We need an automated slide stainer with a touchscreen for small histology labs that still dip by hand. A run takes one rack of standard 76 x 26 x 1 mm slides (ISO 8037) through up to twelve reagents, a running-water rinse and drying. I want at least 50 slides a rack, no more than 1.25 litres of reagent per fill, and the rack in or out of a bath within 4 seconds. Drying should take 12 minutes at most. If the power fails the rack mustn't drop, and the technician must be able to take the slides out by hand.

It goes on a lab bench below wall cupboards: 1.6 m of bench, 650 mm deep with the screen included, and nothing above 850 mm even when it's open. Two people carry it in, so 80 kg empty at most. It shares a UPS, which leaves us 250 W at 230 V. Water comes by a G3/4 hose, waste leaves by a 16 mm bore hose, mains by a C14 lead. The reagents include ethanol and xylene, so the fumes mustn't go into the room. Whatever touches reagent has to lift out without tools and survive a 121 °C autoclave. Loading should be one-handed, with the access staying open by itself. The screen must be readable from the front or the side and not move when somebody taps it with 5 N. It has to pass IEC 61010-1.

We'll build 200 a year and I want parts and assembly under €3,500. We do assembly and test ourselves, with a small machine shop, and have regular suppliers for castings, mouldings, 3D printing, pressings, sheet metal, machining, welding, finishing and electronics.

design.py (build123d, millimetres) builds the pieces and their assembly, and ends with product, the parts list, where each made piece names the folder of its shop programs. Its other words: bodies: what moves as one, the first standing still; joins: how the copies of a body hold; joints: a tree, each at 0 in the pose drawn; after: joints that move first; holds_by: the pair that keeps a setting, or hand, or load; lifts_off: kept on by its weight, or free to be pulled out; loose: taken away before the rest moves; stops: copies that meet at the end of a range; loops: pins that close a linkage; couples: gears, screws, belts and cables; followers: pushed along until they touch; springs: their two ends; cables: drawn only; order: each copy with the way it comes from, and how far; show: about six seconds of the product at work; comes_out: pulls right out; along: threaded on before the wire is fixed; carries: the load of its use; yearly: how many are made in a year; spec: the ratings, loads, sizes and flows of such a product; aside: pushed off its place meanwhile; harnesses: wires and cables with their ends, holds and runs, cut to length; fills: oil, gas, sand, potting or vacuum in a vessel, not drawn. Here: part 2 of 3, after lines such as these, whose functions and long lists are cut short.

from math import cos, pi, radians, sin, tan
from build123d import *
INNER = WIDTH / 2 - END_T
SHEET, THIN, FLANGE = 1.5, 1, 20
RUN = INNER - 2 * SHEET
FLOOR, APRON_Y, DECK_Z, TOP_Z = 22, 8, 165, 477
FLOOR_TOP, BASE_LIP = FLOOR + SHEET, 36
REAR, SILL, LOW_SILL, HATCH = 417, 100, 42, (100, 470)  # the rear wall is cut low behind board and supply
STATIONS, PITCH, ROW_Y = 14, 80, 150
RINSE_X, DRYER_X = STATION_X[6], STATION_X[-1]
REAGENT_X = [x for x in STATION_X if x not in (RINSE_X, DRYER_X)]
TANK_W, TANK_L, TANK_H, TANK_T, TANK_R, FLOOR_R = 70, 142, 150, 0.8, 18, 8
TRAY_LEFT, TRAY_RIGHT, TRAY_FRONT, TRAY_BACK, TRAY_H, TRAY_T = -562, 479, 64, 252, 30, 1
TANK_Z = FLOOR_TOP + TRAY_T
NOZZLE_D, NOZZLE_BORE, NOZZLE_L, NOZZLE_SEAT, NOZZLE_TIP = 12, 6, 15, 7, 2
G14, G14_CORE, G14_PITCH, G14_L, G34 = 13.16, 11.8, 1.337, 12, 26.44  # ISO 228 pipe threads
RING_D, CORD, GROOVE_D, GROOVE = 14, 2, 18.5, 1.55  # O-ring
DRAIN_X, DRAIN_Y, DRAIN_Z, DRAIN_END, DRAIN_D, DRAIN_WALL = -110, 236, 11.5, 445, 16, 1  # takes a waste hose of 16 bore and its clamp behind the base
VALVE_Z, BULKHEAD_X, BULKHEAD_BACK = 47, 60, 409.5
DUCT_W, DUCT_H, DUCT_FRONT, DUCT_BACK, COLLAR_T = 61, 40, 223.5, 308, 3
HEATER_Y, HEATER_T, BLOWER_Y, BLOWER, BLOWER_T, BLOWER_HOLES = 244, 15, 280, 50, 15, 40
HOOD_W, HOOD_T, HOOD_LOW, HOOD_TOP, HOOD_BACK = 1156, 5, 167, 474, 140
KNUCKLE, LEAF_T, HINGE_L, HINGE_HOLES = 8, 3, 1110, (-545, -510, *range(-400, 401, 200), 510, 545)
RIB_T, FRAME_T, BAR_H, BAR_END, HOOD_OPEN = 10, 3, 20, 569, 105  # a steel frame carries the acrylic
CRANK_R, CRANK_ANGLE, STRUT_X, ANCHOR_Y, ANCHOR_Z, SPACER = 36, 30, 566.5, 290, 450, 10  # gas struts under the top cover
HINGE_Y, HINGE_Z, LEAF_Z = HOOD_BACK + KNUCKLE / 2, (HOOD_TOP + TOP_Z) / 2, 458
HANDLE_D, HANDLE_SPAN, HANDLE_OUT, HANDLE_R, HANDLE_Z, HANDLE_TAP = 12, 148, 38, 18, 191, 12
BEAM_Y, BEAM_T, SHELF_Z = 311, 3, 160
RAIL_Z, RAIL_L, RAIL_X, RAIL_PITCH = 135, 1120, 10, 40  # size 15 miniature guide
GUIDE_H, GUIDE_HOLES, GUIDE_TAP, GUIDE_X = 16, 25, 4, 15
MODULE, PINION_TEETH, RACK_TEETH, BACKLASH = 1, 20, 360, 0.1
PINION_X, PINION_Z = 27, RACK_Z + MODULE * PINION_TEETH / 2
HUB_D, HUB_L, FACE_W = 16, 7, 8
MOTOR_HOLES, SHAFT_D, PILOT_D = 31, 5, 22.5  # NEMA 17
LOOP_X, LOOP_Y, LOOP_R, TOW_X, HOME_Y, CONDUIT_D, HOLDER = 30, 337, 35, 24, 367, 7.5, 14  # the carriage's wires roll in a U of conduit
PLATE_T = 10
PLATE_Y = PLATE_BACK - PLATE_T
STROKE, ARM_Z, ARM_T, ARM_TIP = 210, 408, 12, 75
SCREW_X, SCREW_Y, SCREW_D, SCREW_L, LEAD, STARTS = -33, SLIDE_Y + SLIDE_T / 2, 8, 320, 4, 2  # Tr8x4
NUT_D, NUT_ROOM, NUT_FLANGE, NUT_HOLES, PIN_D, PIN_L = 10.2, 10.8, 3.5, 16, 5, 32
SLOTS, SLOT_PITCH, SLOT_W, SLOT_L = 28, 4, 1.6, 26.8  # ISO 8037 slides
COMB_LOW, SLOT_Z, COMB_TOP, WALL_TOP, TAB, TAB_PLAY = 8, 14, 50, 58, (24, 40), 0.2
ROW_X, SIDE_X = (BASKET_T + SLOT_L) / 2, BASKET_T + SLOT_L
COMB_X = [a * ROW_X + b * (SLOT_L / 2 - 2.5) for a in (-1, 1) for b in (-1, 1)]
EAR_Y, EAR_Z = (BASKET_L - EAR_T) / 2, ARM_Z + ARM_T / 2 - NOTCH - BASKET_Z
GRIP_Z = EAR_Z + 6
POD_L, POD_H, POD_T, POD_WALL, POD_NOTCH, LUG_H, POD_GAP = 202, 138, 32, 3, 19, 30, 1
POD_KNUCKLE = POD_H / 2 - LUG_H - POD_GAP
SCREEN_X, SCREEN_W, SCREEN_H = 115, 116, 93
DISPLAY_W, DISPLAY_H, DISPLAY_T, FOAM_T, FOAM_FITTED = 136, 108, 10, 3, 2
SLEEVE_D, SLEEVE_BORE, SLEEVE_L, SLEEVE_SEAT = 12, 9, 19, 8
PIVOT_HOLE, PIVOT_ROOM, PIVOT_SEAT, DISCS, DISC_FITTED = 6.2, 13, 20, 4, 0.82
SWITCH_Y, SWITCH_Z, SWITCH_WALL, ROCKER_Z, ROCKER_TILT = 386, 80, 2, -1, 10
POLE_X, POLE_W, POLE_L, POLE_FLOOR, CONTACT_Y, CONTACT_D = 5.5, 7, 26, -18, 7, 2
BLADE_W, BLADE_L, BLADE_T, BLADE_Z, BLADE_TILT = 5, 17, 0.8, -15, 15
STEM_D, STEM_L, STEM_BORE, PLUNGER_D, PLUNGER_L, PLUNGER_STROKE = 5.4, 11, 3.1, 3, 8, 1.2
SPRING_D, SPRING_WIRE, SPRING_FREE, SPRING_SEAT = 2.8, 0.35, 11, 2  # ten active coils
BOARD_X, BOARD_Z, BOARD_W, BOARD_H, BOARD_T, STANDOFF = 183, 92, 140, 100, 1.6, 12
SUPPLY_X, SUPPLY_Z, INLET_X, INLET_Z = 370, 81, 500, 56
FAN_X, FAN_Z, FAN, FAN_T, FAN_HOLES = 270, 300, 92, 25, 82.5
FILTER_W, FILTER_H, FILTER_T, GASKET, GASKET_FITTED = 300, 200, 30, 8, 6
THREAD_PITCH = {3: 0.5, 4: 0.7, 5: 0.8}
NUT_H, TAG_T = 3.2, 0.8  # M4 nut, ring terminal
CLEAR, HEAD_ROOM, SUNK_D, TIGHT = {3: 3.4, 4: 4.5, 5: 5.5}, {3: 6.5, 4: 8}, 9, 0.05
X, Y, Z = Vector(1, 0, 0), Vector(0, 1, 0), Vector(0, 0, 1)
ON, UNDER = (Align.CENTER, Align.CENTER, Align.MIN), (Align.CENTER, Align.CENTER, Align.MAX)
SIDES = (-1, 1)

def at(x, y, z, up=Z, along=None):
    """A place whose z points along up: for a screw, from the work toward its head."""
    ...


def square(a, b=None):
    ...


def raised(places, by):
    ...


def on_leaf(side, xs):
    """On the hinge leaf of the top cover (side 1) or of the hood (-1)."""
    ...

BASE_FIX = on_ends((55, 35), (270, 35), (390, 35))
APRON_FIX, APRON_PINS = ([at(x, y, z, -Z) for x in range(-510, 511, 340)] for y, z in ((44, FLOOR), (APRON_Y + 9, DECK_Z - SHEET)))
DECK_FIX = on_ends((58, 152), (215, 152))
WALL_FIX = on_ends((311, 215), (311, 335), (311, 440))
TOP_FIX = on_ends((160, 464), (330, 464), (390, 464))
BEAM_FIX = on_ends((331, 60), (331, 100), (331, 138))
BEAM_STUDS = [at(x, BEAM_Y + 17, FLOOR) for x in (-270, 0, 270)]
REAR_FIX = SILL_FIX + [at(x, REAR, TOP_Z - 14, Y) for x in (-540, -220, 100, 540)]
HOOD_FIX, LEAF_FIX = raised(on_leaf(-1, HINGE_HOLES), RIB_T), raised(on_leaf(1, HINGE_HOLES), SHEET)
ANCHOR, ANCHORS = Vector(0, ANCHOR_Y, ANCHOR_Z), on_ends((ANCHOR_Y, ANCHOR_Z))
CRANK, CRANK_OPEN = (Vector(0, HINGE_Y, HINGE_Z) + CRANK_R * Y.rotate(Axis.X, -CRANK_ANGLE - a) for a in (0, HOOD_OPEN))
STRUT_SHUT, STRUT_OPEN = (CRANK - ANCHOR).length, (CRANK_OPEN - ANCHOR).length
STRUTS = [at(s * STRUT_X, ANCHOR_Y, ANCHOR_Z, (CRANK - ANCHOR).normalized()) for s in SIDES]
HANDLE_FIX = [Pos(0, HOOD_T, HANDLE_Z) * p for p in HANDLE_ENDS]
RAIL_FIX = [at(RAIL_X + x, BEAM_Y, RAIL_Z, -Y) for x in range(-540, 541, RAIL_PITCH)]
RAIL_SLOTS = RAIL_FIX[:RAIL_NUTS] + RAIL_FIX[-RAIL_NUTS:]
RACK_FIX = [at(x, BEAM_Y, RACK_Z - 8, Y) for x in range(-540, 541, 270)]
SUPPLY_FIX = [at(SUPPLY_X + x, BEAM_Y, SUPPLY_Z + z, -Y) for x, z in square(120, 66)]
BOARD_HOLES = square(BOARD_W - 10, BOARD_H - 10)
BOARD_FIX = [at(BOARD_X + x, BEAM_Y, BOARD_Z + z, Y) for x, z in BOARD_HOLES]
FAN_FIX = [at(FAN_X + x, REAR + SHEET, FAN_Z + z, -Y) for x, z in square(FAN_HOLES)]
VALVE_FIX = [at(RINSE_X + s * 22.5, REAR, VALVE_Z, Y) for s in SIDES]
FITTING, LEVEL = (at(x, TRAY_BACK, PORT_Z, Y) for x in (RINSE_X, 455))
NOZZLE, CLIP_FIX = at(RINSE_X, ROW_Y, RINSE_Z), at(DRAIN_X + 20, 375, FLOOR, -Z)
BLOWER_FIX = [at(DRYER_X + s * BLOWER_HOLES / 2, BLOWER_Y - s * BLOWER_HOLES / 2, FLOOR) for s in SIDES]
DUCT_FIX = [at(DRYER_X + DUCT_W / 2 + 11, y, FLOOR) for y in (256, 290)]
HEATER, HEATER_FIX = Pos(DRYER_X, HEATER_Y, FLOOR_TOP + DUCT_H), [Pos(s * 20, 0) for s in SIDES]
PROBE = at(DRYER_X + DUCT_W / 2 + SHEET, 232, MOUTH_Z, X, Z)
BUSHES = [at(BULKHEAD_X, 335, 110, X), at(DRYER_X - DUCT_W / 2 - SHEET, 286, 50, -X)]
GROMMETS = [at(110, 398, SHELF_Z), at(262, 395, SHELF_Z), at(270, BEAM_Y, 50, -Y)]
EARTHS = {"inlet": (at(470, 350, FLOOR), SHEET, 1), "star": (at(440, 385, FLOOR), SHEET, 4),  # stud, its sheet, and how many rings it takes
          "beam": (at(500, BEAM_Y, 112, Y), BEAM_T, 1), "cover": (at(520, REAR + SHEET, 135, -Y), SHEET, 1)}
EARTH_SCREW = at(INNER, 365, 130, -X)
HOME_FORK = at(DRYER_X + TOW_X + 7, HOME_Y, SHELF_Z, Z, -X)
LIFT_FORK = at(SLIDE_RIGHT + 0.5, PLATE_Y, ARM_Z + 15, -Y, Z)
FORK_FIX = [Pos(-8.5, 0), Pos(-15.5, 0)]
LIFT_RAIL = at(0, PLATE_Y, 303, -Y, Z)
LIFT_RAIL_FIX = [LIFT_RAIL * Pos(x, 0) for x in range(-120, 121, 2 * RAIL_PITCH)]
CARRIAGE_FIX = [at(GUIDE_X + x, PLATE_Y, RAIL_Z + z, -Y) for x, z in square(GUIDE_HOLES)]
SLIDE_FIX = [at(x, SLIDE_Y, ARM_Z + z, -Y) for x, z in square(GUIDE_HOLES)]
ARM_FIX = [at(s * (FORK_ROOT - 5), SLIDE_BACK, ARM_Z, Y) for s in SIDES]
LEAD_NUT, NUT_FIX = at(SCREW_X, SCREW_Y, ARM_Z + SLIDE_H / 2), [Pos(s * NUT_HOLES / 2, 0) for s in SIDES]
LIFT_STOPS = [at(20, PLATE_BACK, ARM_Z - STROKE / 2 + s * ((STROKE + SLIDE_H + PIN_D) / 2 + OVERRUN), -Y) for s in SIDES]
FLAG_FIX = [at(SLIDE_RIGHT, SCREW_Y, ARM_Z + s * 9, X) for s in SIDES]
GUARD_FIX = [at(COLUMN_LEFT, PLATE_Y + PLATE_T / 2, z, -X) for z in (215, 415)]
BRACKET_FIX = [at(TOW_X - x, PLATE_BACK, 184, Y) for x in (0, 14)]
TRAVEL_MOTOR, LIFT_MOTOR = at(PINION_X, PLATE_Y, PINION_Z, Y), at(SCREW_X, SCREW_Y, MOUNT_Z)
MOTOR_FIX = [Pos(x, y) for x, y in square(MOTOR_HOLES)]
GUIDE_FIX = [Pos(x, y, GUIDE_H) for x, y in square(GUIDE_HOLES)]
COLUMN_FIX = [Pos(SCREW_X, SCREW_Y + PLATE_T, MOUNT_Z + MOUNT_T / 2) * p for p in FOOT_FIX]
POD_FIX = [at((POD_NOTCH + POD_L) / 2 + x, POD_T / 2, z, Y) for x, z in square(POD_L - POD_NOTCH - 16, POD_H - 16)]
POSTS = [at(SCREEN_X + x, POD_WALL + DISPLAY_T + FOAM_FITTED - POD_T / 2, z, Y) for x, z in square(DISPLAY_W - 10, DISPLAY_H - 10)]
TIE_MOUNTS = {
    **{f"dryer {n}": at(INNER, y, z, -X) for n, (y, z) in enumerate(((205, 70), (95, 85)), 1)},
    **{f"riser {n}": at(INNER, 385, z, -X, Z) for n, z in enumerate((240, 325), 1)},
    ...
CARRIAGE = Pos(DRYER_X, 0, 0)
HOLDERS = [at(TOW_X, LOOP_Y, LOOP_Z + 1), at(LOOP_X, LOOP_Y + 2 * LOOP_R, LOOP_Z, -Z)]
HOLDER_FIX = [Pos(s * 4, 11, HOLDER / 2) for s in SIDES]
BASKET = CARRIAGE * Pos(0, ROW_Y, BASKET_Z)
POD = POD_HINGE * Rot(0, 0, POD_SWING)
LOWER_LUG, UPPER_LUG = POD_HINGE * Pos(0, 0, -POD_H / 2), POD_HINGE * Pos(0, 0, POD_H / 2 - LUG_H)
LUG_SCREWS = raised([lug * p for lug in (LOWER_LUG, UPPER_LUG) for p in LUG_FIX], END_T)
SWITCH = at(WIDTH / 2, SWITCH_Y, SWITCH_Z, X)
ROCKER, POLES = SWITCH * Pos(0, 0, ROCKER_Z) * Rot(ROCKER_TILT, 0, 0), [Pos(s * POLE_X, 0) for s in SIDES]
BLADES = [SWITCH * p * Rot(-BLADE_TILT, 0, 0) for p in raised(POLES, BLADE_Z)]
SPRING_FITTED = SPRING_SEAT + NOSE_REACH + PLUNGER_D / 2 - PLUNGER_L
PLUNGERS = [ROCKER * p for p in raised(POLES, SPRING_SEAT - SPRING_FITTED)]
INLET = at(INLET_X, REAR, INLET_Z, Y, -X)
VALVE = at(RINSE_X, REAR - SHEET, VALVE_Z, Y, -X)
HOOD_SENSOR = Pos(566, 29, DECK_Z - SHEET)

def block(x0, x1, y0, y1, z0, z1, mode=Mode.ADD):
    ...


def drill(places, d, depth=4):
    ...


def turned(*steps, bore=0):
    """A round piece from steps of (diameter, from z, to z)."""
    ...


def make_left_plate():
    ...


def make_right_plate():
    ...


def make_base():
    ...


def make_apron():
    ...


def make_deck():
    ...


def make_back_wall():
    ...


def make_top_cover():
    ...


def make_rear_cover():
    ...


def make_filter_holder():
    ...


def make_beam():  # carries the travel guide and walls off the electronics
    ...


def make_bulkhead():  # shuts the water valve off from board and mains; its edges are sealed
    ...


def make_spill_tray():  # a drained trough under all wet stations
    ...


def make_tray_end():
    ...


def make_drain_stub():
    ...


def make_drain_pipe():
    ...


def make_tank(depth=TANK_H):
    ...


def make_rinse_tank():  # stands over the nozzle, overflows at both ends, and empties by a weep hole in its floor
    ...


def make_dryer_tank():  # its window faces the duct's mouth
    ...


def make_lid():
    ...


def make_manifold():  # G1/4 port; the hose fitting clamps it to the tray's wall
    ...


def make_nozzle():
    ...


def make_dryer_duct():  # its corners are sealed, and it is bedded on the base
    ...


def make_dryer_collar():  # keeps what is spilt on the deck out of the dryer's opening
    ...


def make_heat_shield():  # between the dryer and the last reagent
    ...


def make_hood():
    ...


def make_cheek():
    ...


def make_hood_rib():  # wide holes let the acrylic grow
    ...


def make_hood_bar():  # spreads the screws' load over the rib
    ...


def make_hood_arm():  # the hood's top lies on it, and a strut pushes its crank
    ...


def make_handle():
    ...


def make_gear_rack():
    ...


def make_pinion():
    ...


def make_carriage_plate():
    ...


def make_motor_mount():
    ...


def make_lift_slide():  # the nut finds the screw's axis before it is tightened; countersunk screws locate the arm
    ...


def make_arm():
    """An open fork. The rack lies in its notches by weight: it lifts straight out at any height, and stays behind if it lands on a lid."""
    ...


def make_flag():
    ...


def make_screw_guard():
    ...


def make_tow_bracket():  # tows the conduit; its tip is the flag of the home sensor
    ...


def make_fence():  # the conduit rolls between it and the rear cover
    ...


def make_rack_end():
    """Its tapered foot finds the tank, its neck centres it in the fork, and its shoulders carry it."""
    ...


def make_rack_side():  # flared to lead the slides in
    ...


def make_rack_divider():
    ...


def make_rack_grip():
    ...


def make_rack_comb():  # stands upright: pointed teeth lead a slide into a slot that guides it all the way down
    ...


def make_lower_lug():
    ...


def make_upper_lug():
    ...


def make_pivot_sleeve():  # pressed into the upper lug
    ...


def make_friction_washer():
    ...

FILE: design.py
def make_pod_shell():
    t, h, w = POD_T / 2, POD_H / 2, POD_WALL
    with BuildPart() as p:
        block(POD_NOTCH, POD_L, -t, t, -h, h)
        fillet(p.edges(), 2)
        block(0, POD_NOTCH + w, -t, t, -POD_KNUCKLE, POD_KNUCKLE)
        Cylinder(t, 2 * POD_KNUCKLE)
        block(POD_NOTCH + w, POD_L - w, w - t, t, w - h, h - w, Mode.SUBTRACT)
        with Locations(*raised(POD_FIX, -w)):  # corner bosses
            Box(10, 10, POD_T - 2 * w, align=UNDER)
        drill(POD_FIX, 2.3, 13)
        with BuildSketch(Plane(at(SCREEN_X, w - t, 0, Y))):  # fence round the display
            Rectangle(DISPLAY_W + 5, DISPLAY_H + 5)
            Rectangle(DISPLAY_W + 0.8, DISPLAY_H + 0.8, mode=Mode.SUBTRACT)
        extrude(amount=5)
        with Locations(at(SCREEN_X, -t, 0, Y)):
            Box(SCREEN_W, SCREEN_H, w, align=ON, mode=Mode.SUBTRACT)
        block(9, POD_NOTCH + w, w - t, t - w, w - POD_KNUCKLE, POD_KNUCKLE - w, Mode.SUBTRACT)  # the knuckle is hollow for the wires
        with BuildSketch(Plane(origin=(t, 0, 3))):
            SlotCenterToCenter(2 * t, 2 * (t - w))
        extrude(amount=POD_KNUCKLE - 15, both=True, mode=Mode.SUBTRACT)
        drill([Pos(0, 0, POD_KNUCKLE)], SLEEVE_D + 0.3, SLEEVE_L)
        drill([Pos(0, 0, -POD_KNUCKLE)], 6.3, 24)  # friction screw and the slot for its nut
        block(-6, POD_NOTCH + w, -5.15, 5.15, 8 - POD_KNUCKLE, 15.5 - POD_KNUCKLE, Mode.SUBTRACT)
    return p.part


def make_pod_back():  # its posts press the display through foam pads
    t, edge = POD_T / 2, POD_WALL + 0.5
    with BuildPart() as p:
        block(POD_NOTCH + edge, POD_L - edge, t - POD_WALL, t, edge - POD_H / 2, POD_H / 2 - edge)
        with Locations(*POSTS):
            Cylinder(4, t - POSTS[0].position.Y, align=ON)
        drill(POD_FIX, 3.3)
    return p.part


def make_control_board():
    with BuildPart() as p:
        Box(BOARD_W, BOARD_H, BOARD_T, align=ON)
        drill(BOARD_HOLES, 3.2)
    return p.part


# ---------------------------------------------------------------- bought parts

def screw(head, d, length):
    wide, high = {"cap": (1.5 * d + 1, d), "button": (1.9 * d, 0.55 * d), "pan": (1.9 * d, 0.83 * d), "sunk": (2.24 * d, 0), "set": (d, 0)}[head]
    with BuildPart() as p:
        Cylinder(d / 2, length, align=UNDER)
        if head == "sunk":
            Cone(d / 2, wide / 2, (wide - d) / 2, align=UNDER)
        elif high:
            Cylinder(wide / 2, high, align=ON)
            fillet(p.edges().sort_by(Axis.Z)[-1], high * (0.1 if head == "cap" else 0.8))
        with BuildSketch(Plane.XY.offset(high)):
            RegularPolygon(0.33 * d, 6)
        extrude(amount=-0.35 * d, mode=Mode.SUBTRACT)
    return p.part


def hexagon(across, z0, z1, *steps, bore=0):
    with BuildPart() as p:
        with BuildSketch(Plane.XY.offset(z0)):
            RegularPolygon(across / 2, 6, major_radius=False)
        extrude(amount=z1 - z0)
        if steps:
            add(turned(*steps))
        if bore:
            Hole(bore / 2)
    return p.part


def buffer(d, high):
    return Cone(0.42 * d, d / 2, high, align=UNDER)


def motor():
    with BuildPart() as p:
        Box(42.3, 42.3, 40, align=UNDER)
        chamfer(p.edges().filter_by(Axis.Z), 4)
        Cylinder(11, 2, align=ON)
        Hole(SHAFT_D / 2 + 0.03, 30)
        drill(MOTOR_FIX, 3, 5)
    return p.part


def motor_shaft():
    with BuildPart() as p:
        add(turned((SHAFT_D, -29.9, 24)))
        block(SHAFT_D / 2 - 0.5, 3, -3, 3, 9, 24, Mode.SUBTRACT)
    return p.part


def guide_rail(length):
    with BuildPart() as p:
        Box(length, 15, 10, align=ON)
        with Locations([(0, s * 7.5, 7) for s in SIDES]):
            Box(length, 2.4, 2.4, mode=Mode.SUBTRACT)
        with Locations((0, 0, 10)), GridLocations(RAIL_PITCH, 0, length // RAIL_PITCH, 1):
            CounterBoreHole(1.75, 3, 4.5)
    return p.part


def guide_block():
    with BuildPart() as p:
        block(-29.4, 29.4, -16, 16, 4, GUIDE_H)
        Box(60, 15.06, 10.03, align=ON, mode=Mode.SUBTRACT)
        with Locations([(0, s * 7.5, 7) for s in SIDES]):
            Box(58.8, 2.34, 2.34)
        drill(GUIDE_FIX, 3, GUIDE_TAP)
    return p.part


def hinge_leaf(side, knuckles=19):
    """side 1: the leaf on the top cover, with the pin; -1: the leaf on the hood."""
    step, face = HINGE_L / knuckles, HINGE_Y + side * KNUCKLE / 2
    with BuildPart() as p:
        block(-HINGE_L / 2, HINGE_L / 2, *sorted((face, face - side * LEAF_T)), LEAF_Z - 9, HINGE_Z)
        with Locations(at(0, HINGE_Y, HINGE_Z, X)):
            Cylinder(KNUCKLE / 2, HINGE_L)
            with Locations([(0, 0, (n - knuckles // 2) * step) for n in range(side > 0, knuckles, 2)]):
                Cylinder(KNUCKLE / 2 + 0.3, step + 0.2, mode=Mode.SUBTRACT)
            Cylinder(1.5 if side > 0 else 1.55, HINGE_L, mode=Mode.ADD if side > 0 else Mode.SUBTRACT)
        drill(on_leaf(side, HINGE_HOLES), 3)
    return p.part


def with_eye(body, z):
    with BuildPart() as p:
        add(body)
        with Locations(at(0, 0, z, X)):
            Cylinder(5, 4.5)
            Hole(2.55)
    return p.part


def strut_tube():
    return with_eye(turned((4, 3, 8), (12, 8, 102)) - turned((10, 12, 88), (4.1, 88, 102)), 0)


def strut_rod():  # its piston meets the tube's end, in oil, when the hood is open
    piston = 88 - (STRUT_OPEN - STRUT_SHUT)
    return with_eye(turned((9.9, piston - 6, piston), (4, piston, STRUT_SHUT - 3)), STRUT_SHUT)


def shoulder_screw(shoulder, thread):
    """The shoulder's end is at z = 0."""
    with BuildPart() as p:
        with Locations((0, 0, shoulder)):
            add(screw("cap", 5, shoulder))
        Cylinder(2, thread, align=UNDER)
    return p.part


def anchor_spacer():
    """Its hexagon seats on the end plate and takes the strut's moment."""
    with BuildPart() as p:
        add(hexagon(8, 0, SPACER, (4, -6, 0)))
        drill([Pos(0, 0, SPACER)], 4, 7)
    return p.part


def lead_nut():
    with BuildPart() as p:
        add(turned((NUT_D, -10, 5), (22, 0, NUT_FLANGE), bore=SCREW_D))
        with PolarLocations(NUT_HOLES / 2, 4):
            Hole(1.75)
    return p.part


def pipe_clip():
    with BuildPart() as p:
        with BuildSketch(Plane(at(DRAIN_X, CLIP_FIX.position.Y, DRAIN_Z, -Y))):
            Circle(FLOOR - DRAIN_Z - 0.5)
            with Locations((0, FLOOR - DRAIN_Z)):
                Rectangle(27, SHEET, align=(Align.MIN, Align.MAX))
            Circle(DRAIN_D / 2, mode=Mode.SUBTRACT)
        extrude(amount=6, both=True)
        drill([CLIP_FIX], CLEAR[4])
    return p.part


def carbon_filter():
    with BuildPart() as p:
        Box(FILTER_W, FILTER_H, FILTER_T, align=ON)
        chamfer(p.edges().group_by(Axis.Z)[-1], 1.5)
    return p.part


def fork_sensor():
    with BuildPart() as p:
        block(-20, 4, -7, 7, 0, 4)
        with GridLocations(0, 9.5, 1, 2):
            Box(8, 4.5, 15, align=ON)
        drill(FORK_FIX, CLEAR[3], 5)
    return p.part


def conduit_holder():
    with BuildPart() as p:
        block(-8, 8, -HOLDER / 2, 15, -HOLDER / 2, HOLDER / 2)
        drill([at(8, 0, 0, X)], CONDUIT_D, 16)
        drill(HOLDER_FIX, 3, 7.5)
    return p.part


def tie_mount():
    with BuildPart() as p:
        Box(13, 13, 1, align=ON)
        Box(8, 4, 4, align=ON)
        block(-2, 2, -2, 2, 1, 2.6, Mode.SUBTRACT)
    return p.part


def snap_in(wide, high, deep, panel, tabs):
    """The housing of a panel unit: bezel, body, two catches and flat tabs."""
    with BuildPart() as p:
        Box(wide + 3, high + 3, 2, align=ON)
        with BuildSketch():
            RectangleRounded(wide, high, 0.8)
        extrude(amount=-deep)
        with BuildSketch(Plane.YZ):
            Polygon((high / 2 + 1, -panel), (-high / 2 - 1, -panel), (-high / 2, -panel - 5), (high / 2, -panel - 5), align=None)
        extrude(amount=4, both=True)
        with Locations([(x, y, -deep) for x, y in tabs]):
            Box(0.8, 4.8, 7, align=UNDER)
    return p.part


SWITCH_TABS, INLET_TABS = square(2 * POLE_X, 2 * CONTACT_Y), [(-7, 4), (7, 4), (0, 9)]


def mains_switch():
    with BuildPart() as p:
        add(snap_in(21.5, 29.4, 20, SWITCH_WALL, SWITCH_TABS))
        block(-9, 9, -13, 13, -4.2, 2, Mode.SUBTRACT)
        drill([at(0, 0, ROCKER_Z, X)], 2.1, 10.5)
        with Locations(raised(POLES, POLE_FLOOR)):  # a chamber for each pole; the wall between them stops the rocker
            Box(POLE_W, POLE_L, -POLE_FLOOR, align=ON, mode=Mode.SUBTRACT)
            with GridLocations(BLADE_W, 0, 2, 1):  # ears keep the blade on its fulcrum
                Cylinder(0.5, BLADE_Z + 2 * BLADE_T - POLE_FLOOR, align=ON)
        with BuildSketch(*(Plane.YZ.offset(s * POLE_X) for s in SIDES)):
            Polygon((-1, POLE_FLOOR), (1, POLE_FLOOR), (0, BLADE_Z), align=None)
        extrude(amount=BLADE_W / 2, both=True)
        with Locations([f * Rot(-s * BLADE_TILT, 0, 0) * Pos(0, s * CONTACT_Y) for f in raised(POLES, BLADE_Z) for s in SIDES]):
            Cylinder(CONTACT_D / 2, 2, align=UNDER)  # the blade's rest when off, its contact when on
    return p.part


def rocker():
    with BuildPart() as p:
        with BuildSketch(Plane.YZ):
            Polygon((-11.5, -1.2), (11.5, -1.2), (11.5, 6), (0, 4.5), (-11.5, 6), align=None)
        extrude(amount=8.8, both=True)
        Cylinder(1, 20.8, rotation=(0, 90, 0))
        with Locations(POLES):
            Cylinder(STEM_D / 2, STEM_L, align=UNDER)
        drill(raised(POLES, -STEM_L), STEM_BORE, STEM_L + SPRING_SEAT)
    return p.part


def switch_plunger():
    with BuildPart() as p:
        Cylinder(PLUNGER_D / 2, PLUNGER_L - PLUNGER_D / 2, align=UNDER)
        with Locations((0, 0, PLUNGER_D / 2 - PLUNGER_L)):
            Sphere(PLUNGER_D / 2)
    return p.part


def contact_blade():
    with BuildPart() as p:
        Box(BLADE_W, BLADE_L, BLADE_T, align=ON)
        drill([(s * BLADE_W / 2, 0) for s in SIDES], 1.6)
    return p.part


def mains_inlet():  # IEC 60320 C14, with a fuse drawer below
    with BuildPart() as p:
        add(snap_in(27, 31, 20, SHEET, INLET_TABS))
        with BuildSketch(Plane.XY.offset(2)):
            Polygon((-12.2, -4), (12.2, -4), (12.2, 7.5), (7.2, 12.5), (-7.2, 12.5), (-12.2, 7.5), align=None)
        extrude(amount=-17, mode=Mode.SUBTRACT)
        for x, y, top in ((-7, 2, -3), (7, 2, -3), (0, 6, 0)):
            block(x - 1, x + 1, y - 2, y + 2, -15, top)
        block(-12, 12, -14, -6, 2, 2.6)
    return p.part


def power_supply():
    with BuildPart() as p:
        Box(159, 97, 30, align=ON)
        block(63, 80, -49, 49, 20, 30, Mode.SUBTRACT)
        drill(square(120, 66), 3, 5)
    return p.part


def fan(size, thick, holes):
    with BuildPart() as p:
        with BuildSketch():
            RectangleRounded(size, size, 5)
            Circle(size / 2 - 2, mode=Mode.SUBTRACT)
            Circle(0.19 * size)
        extrude(amount=thick)
        with PolarLocations(0, 2, angular_range=180):
            Box(size - 2, 4, 3, align=ON)
        with Locations((0, 0, 0.56 * thick)), PolarLocations(0.3 * size, 7):
            Box(0.27 * size, 0.24 * size, 1, rotation=(35, 0, 0))
        drill(square(holes), CLEAR[4], thick + 1)
    return p.part


def water_valve():  # G3/4 inlet, push-in outlet
    with BuildPart() as p:
        add(turned((G34, 0, 16), (28, -36, 0), (18, -46, -36)))
        block(-28, 28, -16, 16, -4, 0)
        block(-14, 14, 10, 44, -36, -8)
        Hole(4)
        drill([(s * 22.5, 0) for s in SIDES], 4, 5)
    return p.part


def air_heater():
    with BuildPart() as p:
        Box(DUCT_W - 1, HEATER_T, DUCT_H - 0.5, align=UNDER)
        chamfer(p.edges().filter_by(Axis.Y), 1.5)
        with Locations(at(0, 0, -DUCT_H / 2 - 1, Y)), GridLocations(4, 17, 13, 2):
            Box(3.4, 13, HEATER_T, mode=Mode.SUBTRACT)
        drill(HEATER_FIX, 3, 5.5)
    return p.part


def display():
    with BuildPart() as p:
        Box(DISPLAY_W, DISPLAY_H, DISPLAY_T, align=ON)
        Box(SCREEN_W - 0.8, SCREEN_H - 0.8, 2, align=UNDER)
        block(-30, -22, -19, -5, DISPLAY_T, DISPLAY_T + 7)
    return p.part


TRAVEL_SHAFT = CARRIAGE * TRAVEL_MOTOR * Rot(0, 0, ((DRYER_X + PINION_X) / (pi * MODULE) % 1 - 0.5) * 360 / PINION_TEETH)
PINION = TRAVEL_SHAFT * Pos(0, 0, PLATE_T + HUB_L - 0.5)
FILTER_FACE = at(FAN_X, REAR + SHEET + GASKET_FITTED, FAN_Z, Y)
SLIDES = [BASKET * Pos(-ROW_X, (n + 0.5) * SLOT_PITCH, SLOT_Z) for n in range(-2, 3)]


def carried(places, by=0):
    return [CARRIAGE * p for p in raised(places, by)]


if __name__ == "__main__":
    tank, lid, cheek, comb = make_tank(), make_lid(), make_cheek(), make_rack_comb()
    m3x5, m3x6, m3x8, m3x10, m3x16 = (screw("button", 3, n) for n in (5, 6, 8, 10, 16))
    m4x6, m4x8, m4x10 = (screw("button", 4, n) for n in (6, 8, 10))
    cap3x10, cap3x14, cap3x20 = (screw("cap", 3, n) for n in (10, 14, 20))
    washer3, washer = turned((7, 0, 0.5), bore=3.2), turned((9, 0, 0.8), bore=4.3)
    nut, lock_nut = hexagon(7, 0, NUT_H, bore=4), hexagon(7, 0, NUT_H, (6.6, NUT_H, 5), bore=4)
    lock_nut3 = hexagon(5.5, 0, 2.4, (5.2, 2.4, 4), bore=3)
    clinch_nut, grommet = turned((5.4, -0.9, 0), (7.9, 0, 2), bore=4), turned((18, -3, 0), (23, 0, 2), (20, -5, -3), bore=13)
    stepper, runner, fork, mount = motor(), guide_block(), fork_sensor(), tie_mount()
    assembly = Compound(children=[
        Pos() * make_left_plate(),  # Left plate-1
        Pos() * make_right_plate(),  # Right plate-1
        Pos() * make_base(),  # Base-1
        *[p * m4x8 for p in raised(BASE_FIX, SHEET)],  # Base screw
        Pos() * make_apron(),  # Apron-1
        *[p * hexagon(7, 0, 2.8, (4, -8, 0)) for p in raised(APRON_FIX, SHEET + 0.8)],  # Apron screw
        *[p * washer for p in raised(APRON_FIX, SHEET)],  # Apron washer
        *[p * turned((4, 0, 6)) for p in APRON_PINS],  # Apron pin
        Pos() * make_deck(),  # Deck-1
        *[p * m4x8 for p in raised(DECK_FIX, SHEET)],  # Deck screw
        Pos() * make_back_wall(),  # Back wall-1
        *[p * m4x8 for p in raised(WALL_FIX, SHEET)],  # Wall screw
        Pos() * make_top_cover(),  # Top cover-1
        *[p * m4x8 for p in raised(TOP_FIX, SHEET)],  # Top screw
        Pos() * make_rear_cover(),  # Rear cover-1
        *[p * m4x6 for p in raised(REAR_FIX, SHEET)],  # Rear screw
        *[p * Rot(180, 0, 0) * clinch_nut for p in raised(APRON_FIX + [CLIP_FIX] + REAR_FIX, -SHEET)],  # Clinch nut
        Pos() * make_filter_holder(),  # Filter holder-1
        FILTER_FACE * carbon_filter(),  # Carbon filter-1
        FILTER_FACE * extrude(Rectangle(FILTER_W, FILTER_H) - Rectangle(FILTER_W - 12, FILTER_H - 12), -GASKET),  # Filter gasket-1
        at(FAN_X, REAR, FAN_Z, -Y) * fan(FAN, FAN_T, FAN_HOLES),  # Fan-1
        *[p * turned((4, 0, 35)) for p in FAN_FIX],  # Fan stud
        *[p * lock_nut for p in raised(FAN_FIX, SHEET + FAN_T)],  # Fan nut
        Pos() * make_spill_tray(),  # Spill tray-1
        *[Pos(x, 0) * make_tray_end() for x in (TRAY_LEFT - TRAY_T, TRAY_RIGHT)],  # Tray end
        at(DRAIN_X, DRAIN_Y, DRAIN_Z, Z, Y) * make_drain_stub(),  # Drain stub-1
        at(DRAIN_X, DRAIN_Y, DRAIN_Z, Y, Z) * make_drain_pipe(),  # Drain pipe-1
        Pos() * pipe_clip(),  # Pipe clip-1
        CLIP_FIX * Pos(0, 0, SHEET) * m4x6,  # Clip screw-1
        LEVEL * hexagon(17, 0, 6, (G14, -9, 0), (7, -13, -9), (11, 6, 14)),  # Level sensor-1
        LEVEL * hexagon(17, -TRAY_T - 5, -TRAY_T, bore=G14),  # Sensor nut-1
        *[Pos(x, ROW_Y, TANK_Z) * tank for x in REAGENT_X],  # Tank
        NOZZLE * make_rinse_tank(),  # Rinse tank-1
        Pos(DRYER_X, ROW_Y, FLOOR_TOP) * make_dryer_tank(),  # Dryer tank-1
        *[Pos(x, ROW_Y, TANK_Z + TANK_H) * lid for x in REAGENT_X],  # Lid
        Pos() * make_manifold(),  # Manifold-1
        NOZZLE * Pos(0, 0, -NOZZLE_SEAT) * make_nozzle(),  # Nozzle-1
        FITTING * Pos(0, 0, -TRAY_T - GROOVE / 2) * Torus((RING_D + CORD) / 2, CORD / 2),  # O-ring-1
        FITTING * hexagon(17, 0, 6, (G14, -G14_L, 0), (16.5, 6, 20), bore=8),  # Hose fitting-1
        VALVE * water_valve(),  # Water valve-1
        *[p * m4x6 for p in VALVE_FIX],  # Valve screw
        Pos() * make_bulkhead(),  # Bulkhead-1
        Pos(BULKHEAD_X - 15, BULKHEAD_BACK, FLOOR_TOP + SHEET) * Box(12, 10, SHELF_Z - BEAM_T - FLOOR_TOP - SHEET, align=Align.MIN),  # Bulkhead strip-1
        Pos(TRAY_RIGHT + 1.5 * TRAY_T, ROW_Y, TANK_Z) * make_heat_shield(),  # Heat shield-1
        Pos(DRYER_X, ROW_Y, DECK_Z) * make_dryer_collar(),  # Dryer collar-1
        Pos() * make_dryer_duct(),  # Dryer duct-1
        *[p * turned((4, 0, 12)) for p in DUCT_FIX],  # Dryer stud
        *[p * turned((4, 0, 25)) for p in BLOWER_FIX],  # Blower stud
        *[p * lock_nut for p in raised(BLOWER_FIX, SHEET + BLOWER_T) + raised(DUCT_FIX, 2 * SHEET)],  # Dryer nut
        Pos(DRYER_X, BLOWER_Y, FLOOR_TOP) * fan(BLOWER, BLOWER_T, BLOWER_HOLES),  # Blower-1
        HEATER * air_heater(),  # Air heater-1
        *[HEATER * p * m3x6 for p in raised(HEATER_FIX, SHEET)],  # Heater screw
        PROBE * hexagon(7, 0, 4, (4, -7, 0), (3, -30, -7)),  # Temperature probe-1
        PROBE * Pos(0, 0, -SHEET - NUT_H) * nut,  # Probe nut-1
        Pos() * make_hood(),  # Hood-1
        *[Pos(s * (HOOD_W - HOOD_T) / 2, 0) * cheek for s in SIDES],  # Cheek
        Pos() * make_hood_rib(),  # Hood rib-1
        Pos() * make_hood_bar(),  # Hood bar-1
        *[Pos(s * (BAR_END + FRAME_T / 2), 0) * make_hood_arm() for s in SIDES],  # Hood arm
        Pos(0, 0, HANDLE_Z) * make_handle(),  # Handle-1
        *[p * turned((10, 0, 1), bore=5.3) for p in HANDLE_FIX],  # Handle washer
        *[p * screw("button", 5, 16) for p in raised(HANDLE_FIX, 1)],  # Handle screw
        Pos() * hinge_leaf(1),  # Fixed leaf-1
        Pos() * hinge_leaf(-1),  # Hood leaf-1
        *[p * m3x5 for p in LEAF_FIX],  # Leaf screw
        *[p * m3x16 for p in raised(HOOD_FIX, FRAME_T)],  # Hood screw
        *[p * strut_tube() for p in STRUTS],  # Gas strut
        *[p * strut_rod() for p in STRUTS],  # Strut rod
        *[at(s * BAR_END, CRANK.Y, CRANK.Z, -s * X) * shoulder_screw(6, 5) for s in SIDES],  # Crank screw
        *[p * shoulder_screw(6, 5) for p in raised(ANCHORS, SPACER)],  # Anchor screw
        *[p * anchor_spacer() for p in ANCHORS],  # Anchor spacer
        *[at(s * (RUN - 4), 7, DECK_Z, -Z) * buffer(8, HOOD_LOW - DECK_Z) for s in SIDES],  # Hood buffer
        at(HOOD_W / 2 - HOOD_T, 17, HOOD_LOW + 7, -X) * turned((10, 0, 10)),  # Hood magnet-1
        HOOD_SENSOR * Box(14, 10, 6, align=UNDER),  # Hood sensor-1
        Pos() * make_beam(),  # Beam-1
        Pos() * make_fence(),  # Fence-1
        *[p * washer for p in raised(BEAM_FIX, BEAM_T)],  # Beam washer
        *[p * m4x10 for p in raised(BEAM_FIX, BEAM_T + 0.8)],  # Beam screw
        *[p * turned((4, 0, 12)) for p in BEAM_STUDS],  # Floor stud
        *[p * washer for p in raised(BEAM_STUDS, SHEET + BEAM_T)],  # Floor washer
        *[p * lock_nut for p in raised(BEAM_STUDS, SHEET + BEAM_T + 0.8)],  # Floor nut
        at(RAIL_X, BEAM_Y, RAIL_Z, -Y) * guide_rail(RAIL_L),  # Travel rail-1
        *[p * cap3x14 for p in raised(RAIL_FIX, 5.5)],  # Travel rail screw
        *[p * Rot(180, 0, 0) * washer3 for p in raised(RAIL_SLOTS, -BEAM_T)],  # Rail washer
        *[p * Rot(180, 0, 0) * lock_nut3 for p in raised(RAIL_SLOTS, -BEAM_T - 0.5)],  # Rail nut
        CARRIAGE * at(GUIDE_X, BEAM_Y, RAIL_Z, -Y) * runner,  # Travel block-1
        Pos() * make_gear_rack(),  # Gear rack-1
        *[p * m4x10 for p in raised(RACK_FIX, BEAM_T)],  # Gear rack screw
        *[at(s * INNER, PLATE_Y + PLATE_T / 2, 110, s * X) * buffer(10, 3) for s in SIDES],  # Travel buffer
        CARRIAGE * make_carriage_plate(),  # Carriage plate-1
        *[p * washer3 for p in carried(CARRIAGE_FIX)],  # Carriage washer
        *[p * cap3x14 for p in carried(CARRIAGE_FIX, 0.5)],  # Carriage screw
        CARRIAGE * TRAVEL_MOTOR * stepper,  # Motor-1
        TRAVEL_SHAFT * motor_shaft(),  # Motor shaft-1
        CARRIAGE * LIFT_MOTOR * stepper,  # Lift motor-1
        CARRIAGE * LIFT_MOTOR * turned((SHAFT_D, -29.9, 3), (SCREW_D, 3, SCREW_L)),  # Lead screw-1

        *[p * m * cap3x14 for p in carried([TRAVEL_MOTOR, LIFT_MOTOR], PLATE_T) for m in MOTOR_FIX],  # Motor screw
        PINION * make_pinion(),  # Pinion-1
        PINION * at(SHAFT_D / 2 + 4.5, 0, -HUB_L / 2, X) * screw("set", 3, 5),  # Set screw-1
        CARRIAGE * LIFT_MOTOR * make_motor_mount(),  # Motor mount-1
        *[p * screw("cap", 4, 14) for p in carried(COLUMN_FIX, -4.5)],  # Column screw
        *[p * turned((PIN_D, 0, PIN_L)) for p in carried(LIFT_STOPS)],  # Stop pin
        CARRIAGE * LIFT_RAIL * guide_rail(280),  # Lift rail-1
        *[p * cap3x14 for p in carried(LIFT_RAIL_FIX, 5.5)],  # Lift rail screw
        CARRIAGE * at(0, PLATE_Y, ARM_Z, -Y, Z) * runner,  # Lift block-1
        CARRIAGE * make_lift_slide(),  # Lift slide-1
        *[p * cap3x20 for p in carried(SLIDE_FIX, -3)],  # Slide screw
        CARRIAGE * LEAD_NUT * lead_nut(),  # Lead nut-1
        *[CARRIAGE * LEAD_NUT * p * cap3x10 for p in raised(NUT_FIX, NUT_FLANGE)],  # Flange screw
        CARRIAGE * make_arm(),  # Arm-1
        *[p * screw("sunk", 4, 30) for p in carried(ARM_FIX)],  # Arm screw
        CARRIAGE * make_flag(),  # Flag-1
        *[p * m3x6 for p in carried(FLAG_FIX, THIN)],  # Flag screw
        CARRIAGE * make_screw_guard(),  # Screw guard-1
        *[p * m3x6 for p in carried(GUARD_FIX, THIN)],  # Guard screw
        *[p * fork for p in (CARRIAGE * LIFT_FORK, HOME_FORK)],  # Fork sensor
        *[p * f * m3x8 for p in (CARRIAGE * LIFT_FORK, HOME_FORK) for f in raised(FORK_FIX, 4)],  # Sensor screw
        CARRIAGE * make_tow_bracket(),  # Tow bracket-1
        *[p * m4x8 for p in carried(BRACKET_FIX, SHEET)],  # Bracket screw
        *[p * conduit_holder() for p in (CARRIAGE * HOLDERS[0], HOLDERS[1])],  # Conduit holder
        *[CARRIAGE * HOLDERS[0] * f * m3x8 for f in raised(HOLDER_FIX, SHEET)],  # Holder screw
        *[HOLDERS[1] * f * m3x10 for f in raised(HOLDER_FIX, BEAM_T)],  # Shelf screw
        *[BASKET * Pos(0, s * EAR_Y) * make_rack_end() for s in SIDES],  # Rack end
        *[BASKET * Rot(0, 0, turn) * Pos(SIDE_X, 0) * make_rack_side() for turn in (180, 0)],  # Rack side
        BASKET * make_rack_divider(),  # Rack divider-1
        BASKET * at(0, 0, GRIP_Z, Y) * make_rack_grip(),  # Rack grip-1
        *[BASKET * Pos(x, 0) * comb for x in COMB_X],  # Rack comb
        *[p * Box(26, 1, 76, align=ON) for p in SLIDES],  # Glass slide
        LOWER_LUG * make_lower_lug(),  # Lower lug-1
        UPPER_LUG * make_upper_lug(),  # Upper lug-1
        *[p * screw("sunk", 4, 20) for p in LUG_SCREWS],  # Lug screw
        UPPER_LUG * Pos(0, 0, SLEEVE_SEAT - SLEEVE_L) * make_pivot_sleeve(),  # Pivot sleeve-1
        LOWER_LUG * Pos(0, 0, LUG_H) * make_friction_washer(),  # Friction washer-1
        *[LOWER_LUG * at(0, 0, PIVOT_SEAT - n * DISC_FITTED, -Z) * turned((12.5, 0, DISC_FITTED), bore=6.2) for n in range(DISCS)],  # Disc spring
        LOWER_LUG * at(0, 0, PIVOT_SEAT - DISCS * DISC_FITTED, -Z) * screw("cap", 6, 35),  # Pivot screw-1
        POD * Pos(0, 0, 8 - POD_KNUCKLE) * hexagon(10, 0, 5.2, (9, 5.2, 7), bore=6),  # Pivot nut-1
        POD * make_pod_shell(),  # Pod shell-1
        POD * at(SCREEN_X, POD_WALL - POD_T / 2, 0, Y) * display(),  # Touchscreen-1
        POD * make_pod_back(),  # Pod back-1
        *[POD * p * turned((8, -FOAM_T, 0)) for p in POSTS],  # Foam pad
        *[POD * p * screw("pan", 2.9, 9.5) for p in POD_FIX],  # Pod screw
        *[p * turned((4.2, 0, STANDOFF), bore=3) for p in BOARD_FIX],  # Standoff
        at(BOARD_X, BEAM_Y + STANDOFF, BOARD_Z, Y, -X) * make_control_board(),  # Control board-1
        *[p * m3x6 for p in raised(BOARD_FIX, STANDOFF + BOARD_T)],  # Board screw
        at(SUPPLY_X, BEAM_Y + BEAM_T, SUPPLY_Z, Y) * power_supply(),  # Power supply-1
        *[p * m3x6 for p in SUPPLY_FIX],  # Supply screw
        SWITCH * mains_switch(),  # Mains switch-1
        ROCKER * rocker(),  # Rocker-1
        *[p * switch_plunger() for p in PLUNGERS],  # Switch plunger
        *[p * turned((SPRING_D, 0, SPRING_FITTED), bore=SPRING_D - 2 * SPRING_WIRE) for p in PLUNGERS],  # Plunger spring
        *[p * contact_blade() for p in BLADES],  # Contact blade
        INLET * mains_inlet(),  # Mains inlet-1
        *[p * turned((4, 0, 16)) for p, *_ in EARTHS.values()],  # Earth stud
        *[p * Pos(0, 0, t) * nut for p, t, _ in EARTHS.values()],  # Earth nut
        *[p * Pos(0, 0, t + NUT_H + n * TAG_T) * lock_nut for p, t, n in EARTHS.values()],  # Earth lock nut
        EARTH_SCREW * Pos(0, 0, TAG_T) * turned((8, 0, 0.5), bore=4.3),  # Earth washer-1
        EARTH_SCREW * Pos(0, 0, TAG_T + 0.5) * m4x8,  # Earth screw-1
        *[p * grommet for p in GROMMETS],  # Grommet
        *[p * turned((12, -SHEET, 0), (16, 0, 2), (14, -SHEET - 2, -SHEET), bore=8) for p in BUSHES],  # Small grommet
        *[p * mount for p in TIE_MOUNTS.values()],  # Tie mount
    ])


def copies(name, first, last=None):
    return [f"{name}-{n}" for n in (range(first, last + 1) if last else range(1, first + 1))]


def made(material, finish, *names, **more):
    return {n: {"folder": n.lower().replace(" ", "_"), "material": material, "finish": finish, **more} for n in names}


def bought(what, *names, **more):
    return {n: {"bought": what, **more} for n in names}


def threads(places, d, depth, pitch=None, male=False):
    return [{"male": male, "d": d, "pitch": pitch or THREAD_PITCH[d], "from": p.position, "to": (p * Pos(0, 0, -depth)).position} for p in places]


def put(what, way=Z, travel=30, **more):
    return {"put": [what] if isinstance(what, str) else what, **(more or {"from": way, "travel": travel})}


def group(name, first, *steps):
    return {"group": name, "steps": [{"put": put(first)["put"]}, *steps]}


def from_inside(name, left, right, *way_out):
    return [put([f"{name}-{n}" for n in some], path=[-s * 15 * X, *way_out]) for s, some in zip(SIDES, (left, right))]


def under_hood(name, place, *first):
    start = sum(first, place.position)
    return put(name, path=[*first, Vector(-start.X / 3, 0, 0), Vector(0, 270 - start.Y, 0), (182 - start.Z) * Z, 170 * Y])


def spot(place, x=0, y=0, z=0):
    return (place * Pos(x, y, z)).position


def plugs(*refs, **more):
    return {ref: {"board": "Control board-1", "ref": ref, **more} for ref in refs}


def end(on, by, where, out, **more):
    return {"on": on, "by": by, "at": where, "out": out, **more}


def spades(on, unit, names, tabs):
    pins = {name: spot(unit, x, y, -24) for name, (x, y) in zip(names, tabs)}
    return end(on, "spade 4.8", sum(pins.values(), Vector()) / len(pins), -unit.z_axis.direction, pins=pins)


def mounts(*rows):
    return [f"Tie mount-{n}" for n, name in enumerate(TIE_MOUNTS, 1) if name.startswith(rows)]


def ties(bundle, *rows):
    return {name: {"tie": mounts(name)[0], "at": spot(p, z=4 + bundle / 2), "along": p.x_axis.direction} for name, p in TIE_MOUNTS.items() if name.startswith(rows)}


def wires(a, b, size, amps, nets):
    """Pin to pin, from pin 1 on."""
    return [[net, f"{a}.{n}", f"{b}.{n}", f"{size} {colour}", amps] for n, (net, colour) in enumerate(nets.items(), 1)]


def phases(axis):
    return {f"{axis}{n}": colour for n, colour in enumerate(("black", "green", "red", "blue"), 1)}


def ring(name, out, layer=0):
    place, t, _ = EARTHS[name]
    return end(f"Earth stud-{list(EARTHS).index(name) + 1}", "ring M4", spot(place, z=t + NUT_H + layer * TAG_T), out, row=place.z_axis.direction)


def bond(name, layer, out, far, *way):
    return {"name": name, "after": "Mains inlet-1", "ends": {"star": ring("star", out, layer), "far": far}, "runs": [["star", *way, "far"]],
            "wires": [["PE", "star.1", "far.1", "0.75 mm2 green-yellow"]]}


def act(name, joint, grip, where, curve, *by):
    return {"act": name, "joint": joint, "from": curve[0][0], "to": curve[-1][0], "grip": grip, "at": where, "hold": "Right plate-1", "by": by, "curve": curve, "source": "worked"}


WHITE, STEEL, BLACK, TINT = "#f1eeee paint", "stainless steel", "black plastic", "#6a1c22 clear"
POD_UP, POD_ALONG, POD_BACK = (spot(POD, *v) - POD.position for v in (Z, X, Y))
RACK_BARS = ["Rack divider-1", "Rack grip-1", *copies("Rack side", 2), *copies("Rack comb", 4)]
RAIL_SCREWS = copies("Travel rail screw", len(RAIL_FIX))
BASE_STUDS = copies("Earth stud", 2) + copies("Floor stud", 3) + copies("Dryer stud", 2) + copies("Blower stud", 2)
LOADING, RACK_OFF = {"hood": HOOD_OPEN, "lead screw": 70 * 360 / LEAD}, 200  # the arm comes down 70 to give a hand room over the rack
TERMINALS = SUPPLY_X + 73, BEAM_Y + BEAM_T + 20
TRAVEL_AMPS, LIFT_AMPS, PER_AMP, LIFT_PER_AMP = 0.8, 0.8, 400 / 1.2, 400 / 1.7  # as set on the drivers, to limit the force at a stall; N mm
PER_DEGREE = pi * MODULE * PINION_TEETH / 360
ROCKER_SWITCH = f"snap-in rocker switch 22 x 30, two-pole, 250 V 16 A, with springs {SPRING_WIRE} x {SPRING_D}, free {SPRING_FREE}, 3.2 N each; 5 N to press"

product = {
    "name": "Linear slide stainer, 14 stations",
    "yearly": 200,
    "pieces": {
        **made("aluminium 6061-T6", WHITE, "Left plate", "Right plate", "Lower lug", "Upper lug"),
        **made("steel DC01", WHITE, "Base", "Apron", "Back wall", "Top cover", "Rear cover", "Filter holder"),
        **made("steel DC01", "black paint", "Beam", "Fence", "Bulkhead"),
        **made("mild steel S235", "black paint", "Hood bar", "Hood arm"),
        **made("stainless steel 304", "#262426 paint", "Deck", "Dryer collar"),  # a black PTFE coat
        **made("stainless steel 304", STEEL, "Spill tray", "Tray end", "Drain stub", "Drain pipe", "Heat shield", "Dryer duct", "Flag", "Screw guard", "Tow bracket"),
        **made("stainless steel 304", "chrome", "Handle"),  # mirror-polished, with no plating
        **made("stainless steel 316", STEEL, "Tank", "Rinse tank", "Dryer tank", "Manifold", "Nozzle", "Lid", "Rack end", "Rack side", "Rack divider", "Rack comb", "Rack grip"),
        **made("acrylic", TINT, "Hood", "Cheek", "Hood rib"),
        **made("acetal (POM)", "white plastic", "Friction washer"),
        **made("aluminium 6061-T6", "black anodised aluminium", "Carriage plate", "Motor mount", "Lift slide", "Arm"),
        **made("steel C45", "zinc steel", "Gear rack"),
        **made("brass C360", "brass", "Pinion", "Pivot sleeve"),
        **made("PA12", WHITE, "Pod shell", "Pod back"),
        **made("FR4", "green plastic", "Control board"),
        **bought("ISO7380 M4x8 A2", "Base screw", "Deck screw", "Wall screw", "Top screw", "Bracket screw", "Earth screw"),
        **bought("ISO7380 M4x10 A2", "Beam screw", "Gear rack screw"),
        **bought("ISO7380 M4x6 A2", "Rear screw", "Valve screw", "Clip screw"),
        **bought("ISO4017 M4x8 A2", "Apron screw"),
        **bought("ISO7380 M3x5 A2", "Leaf screw"),
        **bought("ISO7380 M3x6 A2", "Flag screw", "Guard screw", "Board screw", "Supply screw", "Heater screw"),
        **bought("ISO7380 M3x8 A2", "Sensor screw", "Holder screw"),
        **bought("ISO7380 M3x10 A2", "Shelf screw"),
        **bought("ISO7380 M3x16 A2", "Hood screw"),
        **bought("ISO7380 M5x16 A2", "Handle screw"),
        **bought("ISO4762 M3x10 A2", "Flange screw"),
        **bought("ISO4762 M3x14 A2", "Carriage screw", "Motor screw", "Lift rail screw", "Travel rail screw"),
        **bought("ISO4762 M3x20 A2", "Slide screw"),
        **bought("ISO4762 M4x14 A2", "Column screw"),
        **bought("ISO10642 M4x30 A2", "Arm screw"),
        **bought("ISO2338 5x32", "Stop pin"),
        **bought("stainless shoulder screw 5 x 6, M4", "Crank screw", "Anchor screw", finish=STEEL, grams=3, threads=threads([Pos()], 4, 5, male=True)),
        **bought("stainless hexagon spacer M4 x 10, male-female, 8 across flats", "Anchor spacer", finish=STEEL, grams=4,
                 threads=threads([Pos()], 4, 6, male=True) + threads([Pos(0, 0, SPACER)], 4, 7)),
        **bought("ISO4762 M6x35 A2", "Pivot screw"),
        **bought("ISO10642 M4x20 A2", "Lug screw"),
        **bought("ISO4026 M3x5", "Set screw"),
        **bought("TAPPING 2.9x9.5", "Pod screw"),
        **bought("ISO7089 M3", "Carriage washer", "Rail washer"),
        **bought("ISO7089 M4", "Beam washer", "Apron washer", "Floor washer"),
        **bought("ISO7089 M5", "Handle washer"),
        **bought("toothed lock washer DIN 6798 A 4.3", "Earth washer", finish=STEEL, grams=0.2),
        **bought("disc spring DIN 2093 A 12.5 x 6.2 x 0.7, free 1.0, 540 N", "Disc spring", finish="blackened steel", grams=0.5),
        **bought("ISO4032 M4", "Earth nut", "Probe nut"),
        **bought("ISO10511 M3", "Rail nut"),
        **bought("ISO10511 M4", "Fan nut", "Floor nut", "Dryer nut", "Earth lock nut"),
        **bought("ISO7040 M6", "Pivot nut"),
        **bought("CLINCH M4", "Clinch nut"),
        **bought("STUD M4x35", "Fan stud"),
        **bought("STUD M4x25", "Blower stud"),
        **bought("STUD M4x12", "Floor stud", "Dryer stud"),
        **bought("STUD M4x16", "Earth stud"),
        **bought("stainless weld pin 4 x 6, flangeless", "Apron pin", finish=STEEL, material="stainless steel 304", grams=0.6),
        **bought("ORING 14x2", "O-ring", material="rubber FKM"),
        **bought("self-adhesive foam pad 8 x 3", "Foam pad", finish="black rubber", material="foam EPDM", grams=0.1),
        **bought("self-adhesive foam strip 12 x 10", "Bulkhead strip", finish="black rubber", material="foam EPDM", grams=2),
        **bought("self-adhesive soft foam strip 6 x 8", "Filter gasket", finish="black rubber", material="foam", grams=4),
        **bought("STANDOFF M3x12", "Standoff"),
        **bought("FOOT 8x2", "Hood buffer"),
        **bought("FOOT 10x3", "Travel buffer"),
        **bought("MAGNET 10x10", "Hood magnet"),
        **bought("stepper motor NEMA 17 x 40, 1.2 A, 0.4 N m", "Motor", finish="black paint", grams=270, threads=threads(MOTOR_FIX, 3, 5)),
        **bought("stepper motor NEMA 17 x 40, 1.2 A, 0.4 N m", "Motor shaft", finish=STEEL, grams=10),
        **bought("stepper motor NEMA 17 x 40, 1.7 A, 0.4 N m, with lead screw Tr8x4 x 320", "Lift motor", finish="black paint", grams=270, threads=threads(MOTOR_FIX, 3, 5)),
        **bought("stepper motor NEMA 17 x 40, 1.7 A, 0.4 N m, with lead screw Tr8x4 x 320", "Lead screw", finish=STEEL, grams=105,
                 threads=threads([Pos(0, 0, SCREW_L)], SCREW_D, SCREW_L - 3, LEAD / STARTS, True)),
        **bought("acetal flange nut Tr8x4", "Lead nut", finish=BLACK, material="acetal (POM)", grams=3, threads=threads([Pos(0, 0, 5)], SCREW_D, 15, LEAD / STARTS)),
        **bought("linear ball guide MGN15H x 1120", "Travel rail", finish=STEEL, grams=1190),
        **bought("linear ball guide MGN15H x 1120", "Travel block", finish=STEEL, grams=90, threads=threads(GUIDE_FIX, 3, GUIDE_TAP)),
        **bought("linear ball guide MGN15H x 280", "Lift rail", finish=STEEL, grams=300),
        **bought("linear ball guide MGN15H x 280", "Lift block", finish=STEEL, grams=90, threads=threads(GUIDE_FIX, 3, GUIDE_TAP)),
        **bought("aluminium continuous hinge 1110, tapped M3", "Fixed leaf", finish="aluminium", grams=320, threads=threads(on_leaf(1, HINGE_HOLES), 3, LEAF_T)),
        **bought("aluminium continuous hinge 1110, tapped M3", "Hood leaf", finish="aluminium", grams=260, threads=threads(on_leaf(-1, HINGE_HOLES), 3, LEAF_T)),
        **bought("gas spring 80 N, 4/12, stroke 60, 172 between nylon eyes", "Gas strut", finish="black paint", grams=35),
        **bought("gas spring 80 N, 4/12, stroke 60, 172 between nylon eyes", "Strut rod", finish="chrome", grams=12),
        **bought("optical fork sensor 5 V 20 mA, slot 5, with leads", "Fork sensor", finish=BLACK, grams=5),
        **bought("reed sensor 5 V, with leads", "Hood sensor", finish=BLACK, grams=3),
        **bought("nylon conduit holder, size 5, with strain relief", "Conduit holder", finish=BLACK, grams=4, threads=threads(HOLDER_FIX, 3, 7.5)),
        **bought("self-adhesive cable tie mount 13 x 13", "Tie mount", finish="white plastic", grams=0.5),
        **bought("rubber grommet 13 x 18 x 3", "Grommet", finish="black rubber", material="rubber EPDM", grams=2),
        **bought("rubber grommet 8 x 12 x 1.5", "Small grommet", finish="black rubber", material="rubber EPDM", grams=1),
        **bought("fan 92 x 25, 24 V 3 W", "Fan", finish=BLACK, grams=95),
        **bought("fan 50 x 15, 24 V 2 W", "Blower", finish=BLACK, grams=28),
        **bought("filter cassette 300 x 200 x 30, 750 g of granular activated carbon", "Carbon filter", finish=BLACK, grams=950),
        **bought("solenoid water valve 24 V 5 W, normally shut, G3/4, check valve, 1.5 L/min restrictor, push-in 10", "Water valve", finish="white plastic", grams=120,
                 threads=threads([Pos(s * 22.5, 0) for s in SIDES], 4, 4)),
        **bought("stainless push-in fitting G1/4 x 10 with seal", "Hose fitting", finish=STEEL, grams=22, threads=threads([Pos()], G14, G14_L, G14_PITCH, True)),
        **bought("stainless P-clip 16, rubber lined", "Pipe clip", finish=STEEL, grams=8),
        **bought("optical level sensor 5 V 15 mA, stainless G1/4 with seal, glass tip, high when dry, with leads", "Level sensor", finish=STEEL, grams=25, threads=threads([Pos()], G14, 9, G14_PITCH, True)),
        **bought("stainless back nut G1/4", "Sensor nut", finish=STEEL, grams=5, threads=threads([Pos(0, 0, -TRAY_T)], G14, 5, G14_PITCH)),
        **bought("insulated finned PTC air heater 24 V 100 W, with sealed one-shot thermal fuse and leads", "Air heater", finish="aluminium", grams=55, threads=threads(HEATER_FIX, 3, 5.5)),
        **bought("NTC thermistor 10k air probe M4, with leads", "Temperature probe", finish=STEEL, grams=4, threads=threads([Pos()], 4, 7, male=True)),
        **bought("touchscreen display module 5.7 inch, serial, 5 V 2.5 W", "Touchscreen", finish="#5d4f93 plastic", grams=190),
        **bought("enclosed power supply 230 V to 24 V 150 W", "Power supply", finish="aluminium", grams=480, threads=threads([at(x, y, 0, -Z) for x, y in square(120, 66)], 3, 5)),
        **bought(ROCKER_SWITCH, "Mains switch", "Rocker", finish="#1f7a50 plastic", grams=7),
        **bought(ROCKER_SWITCH, "Switch plunger", finish="white plastic", material="acetal (POM)", grams=0.07),  # greased
        **bought(ROCKER_SWITCH, "Plunger spring", finish="zinc steel", material="spring steel", grams=0.07),
        **bought(ROCKER_SWITCH, "Contact blade", finish="silver", material="brass C260", grams=0.6),
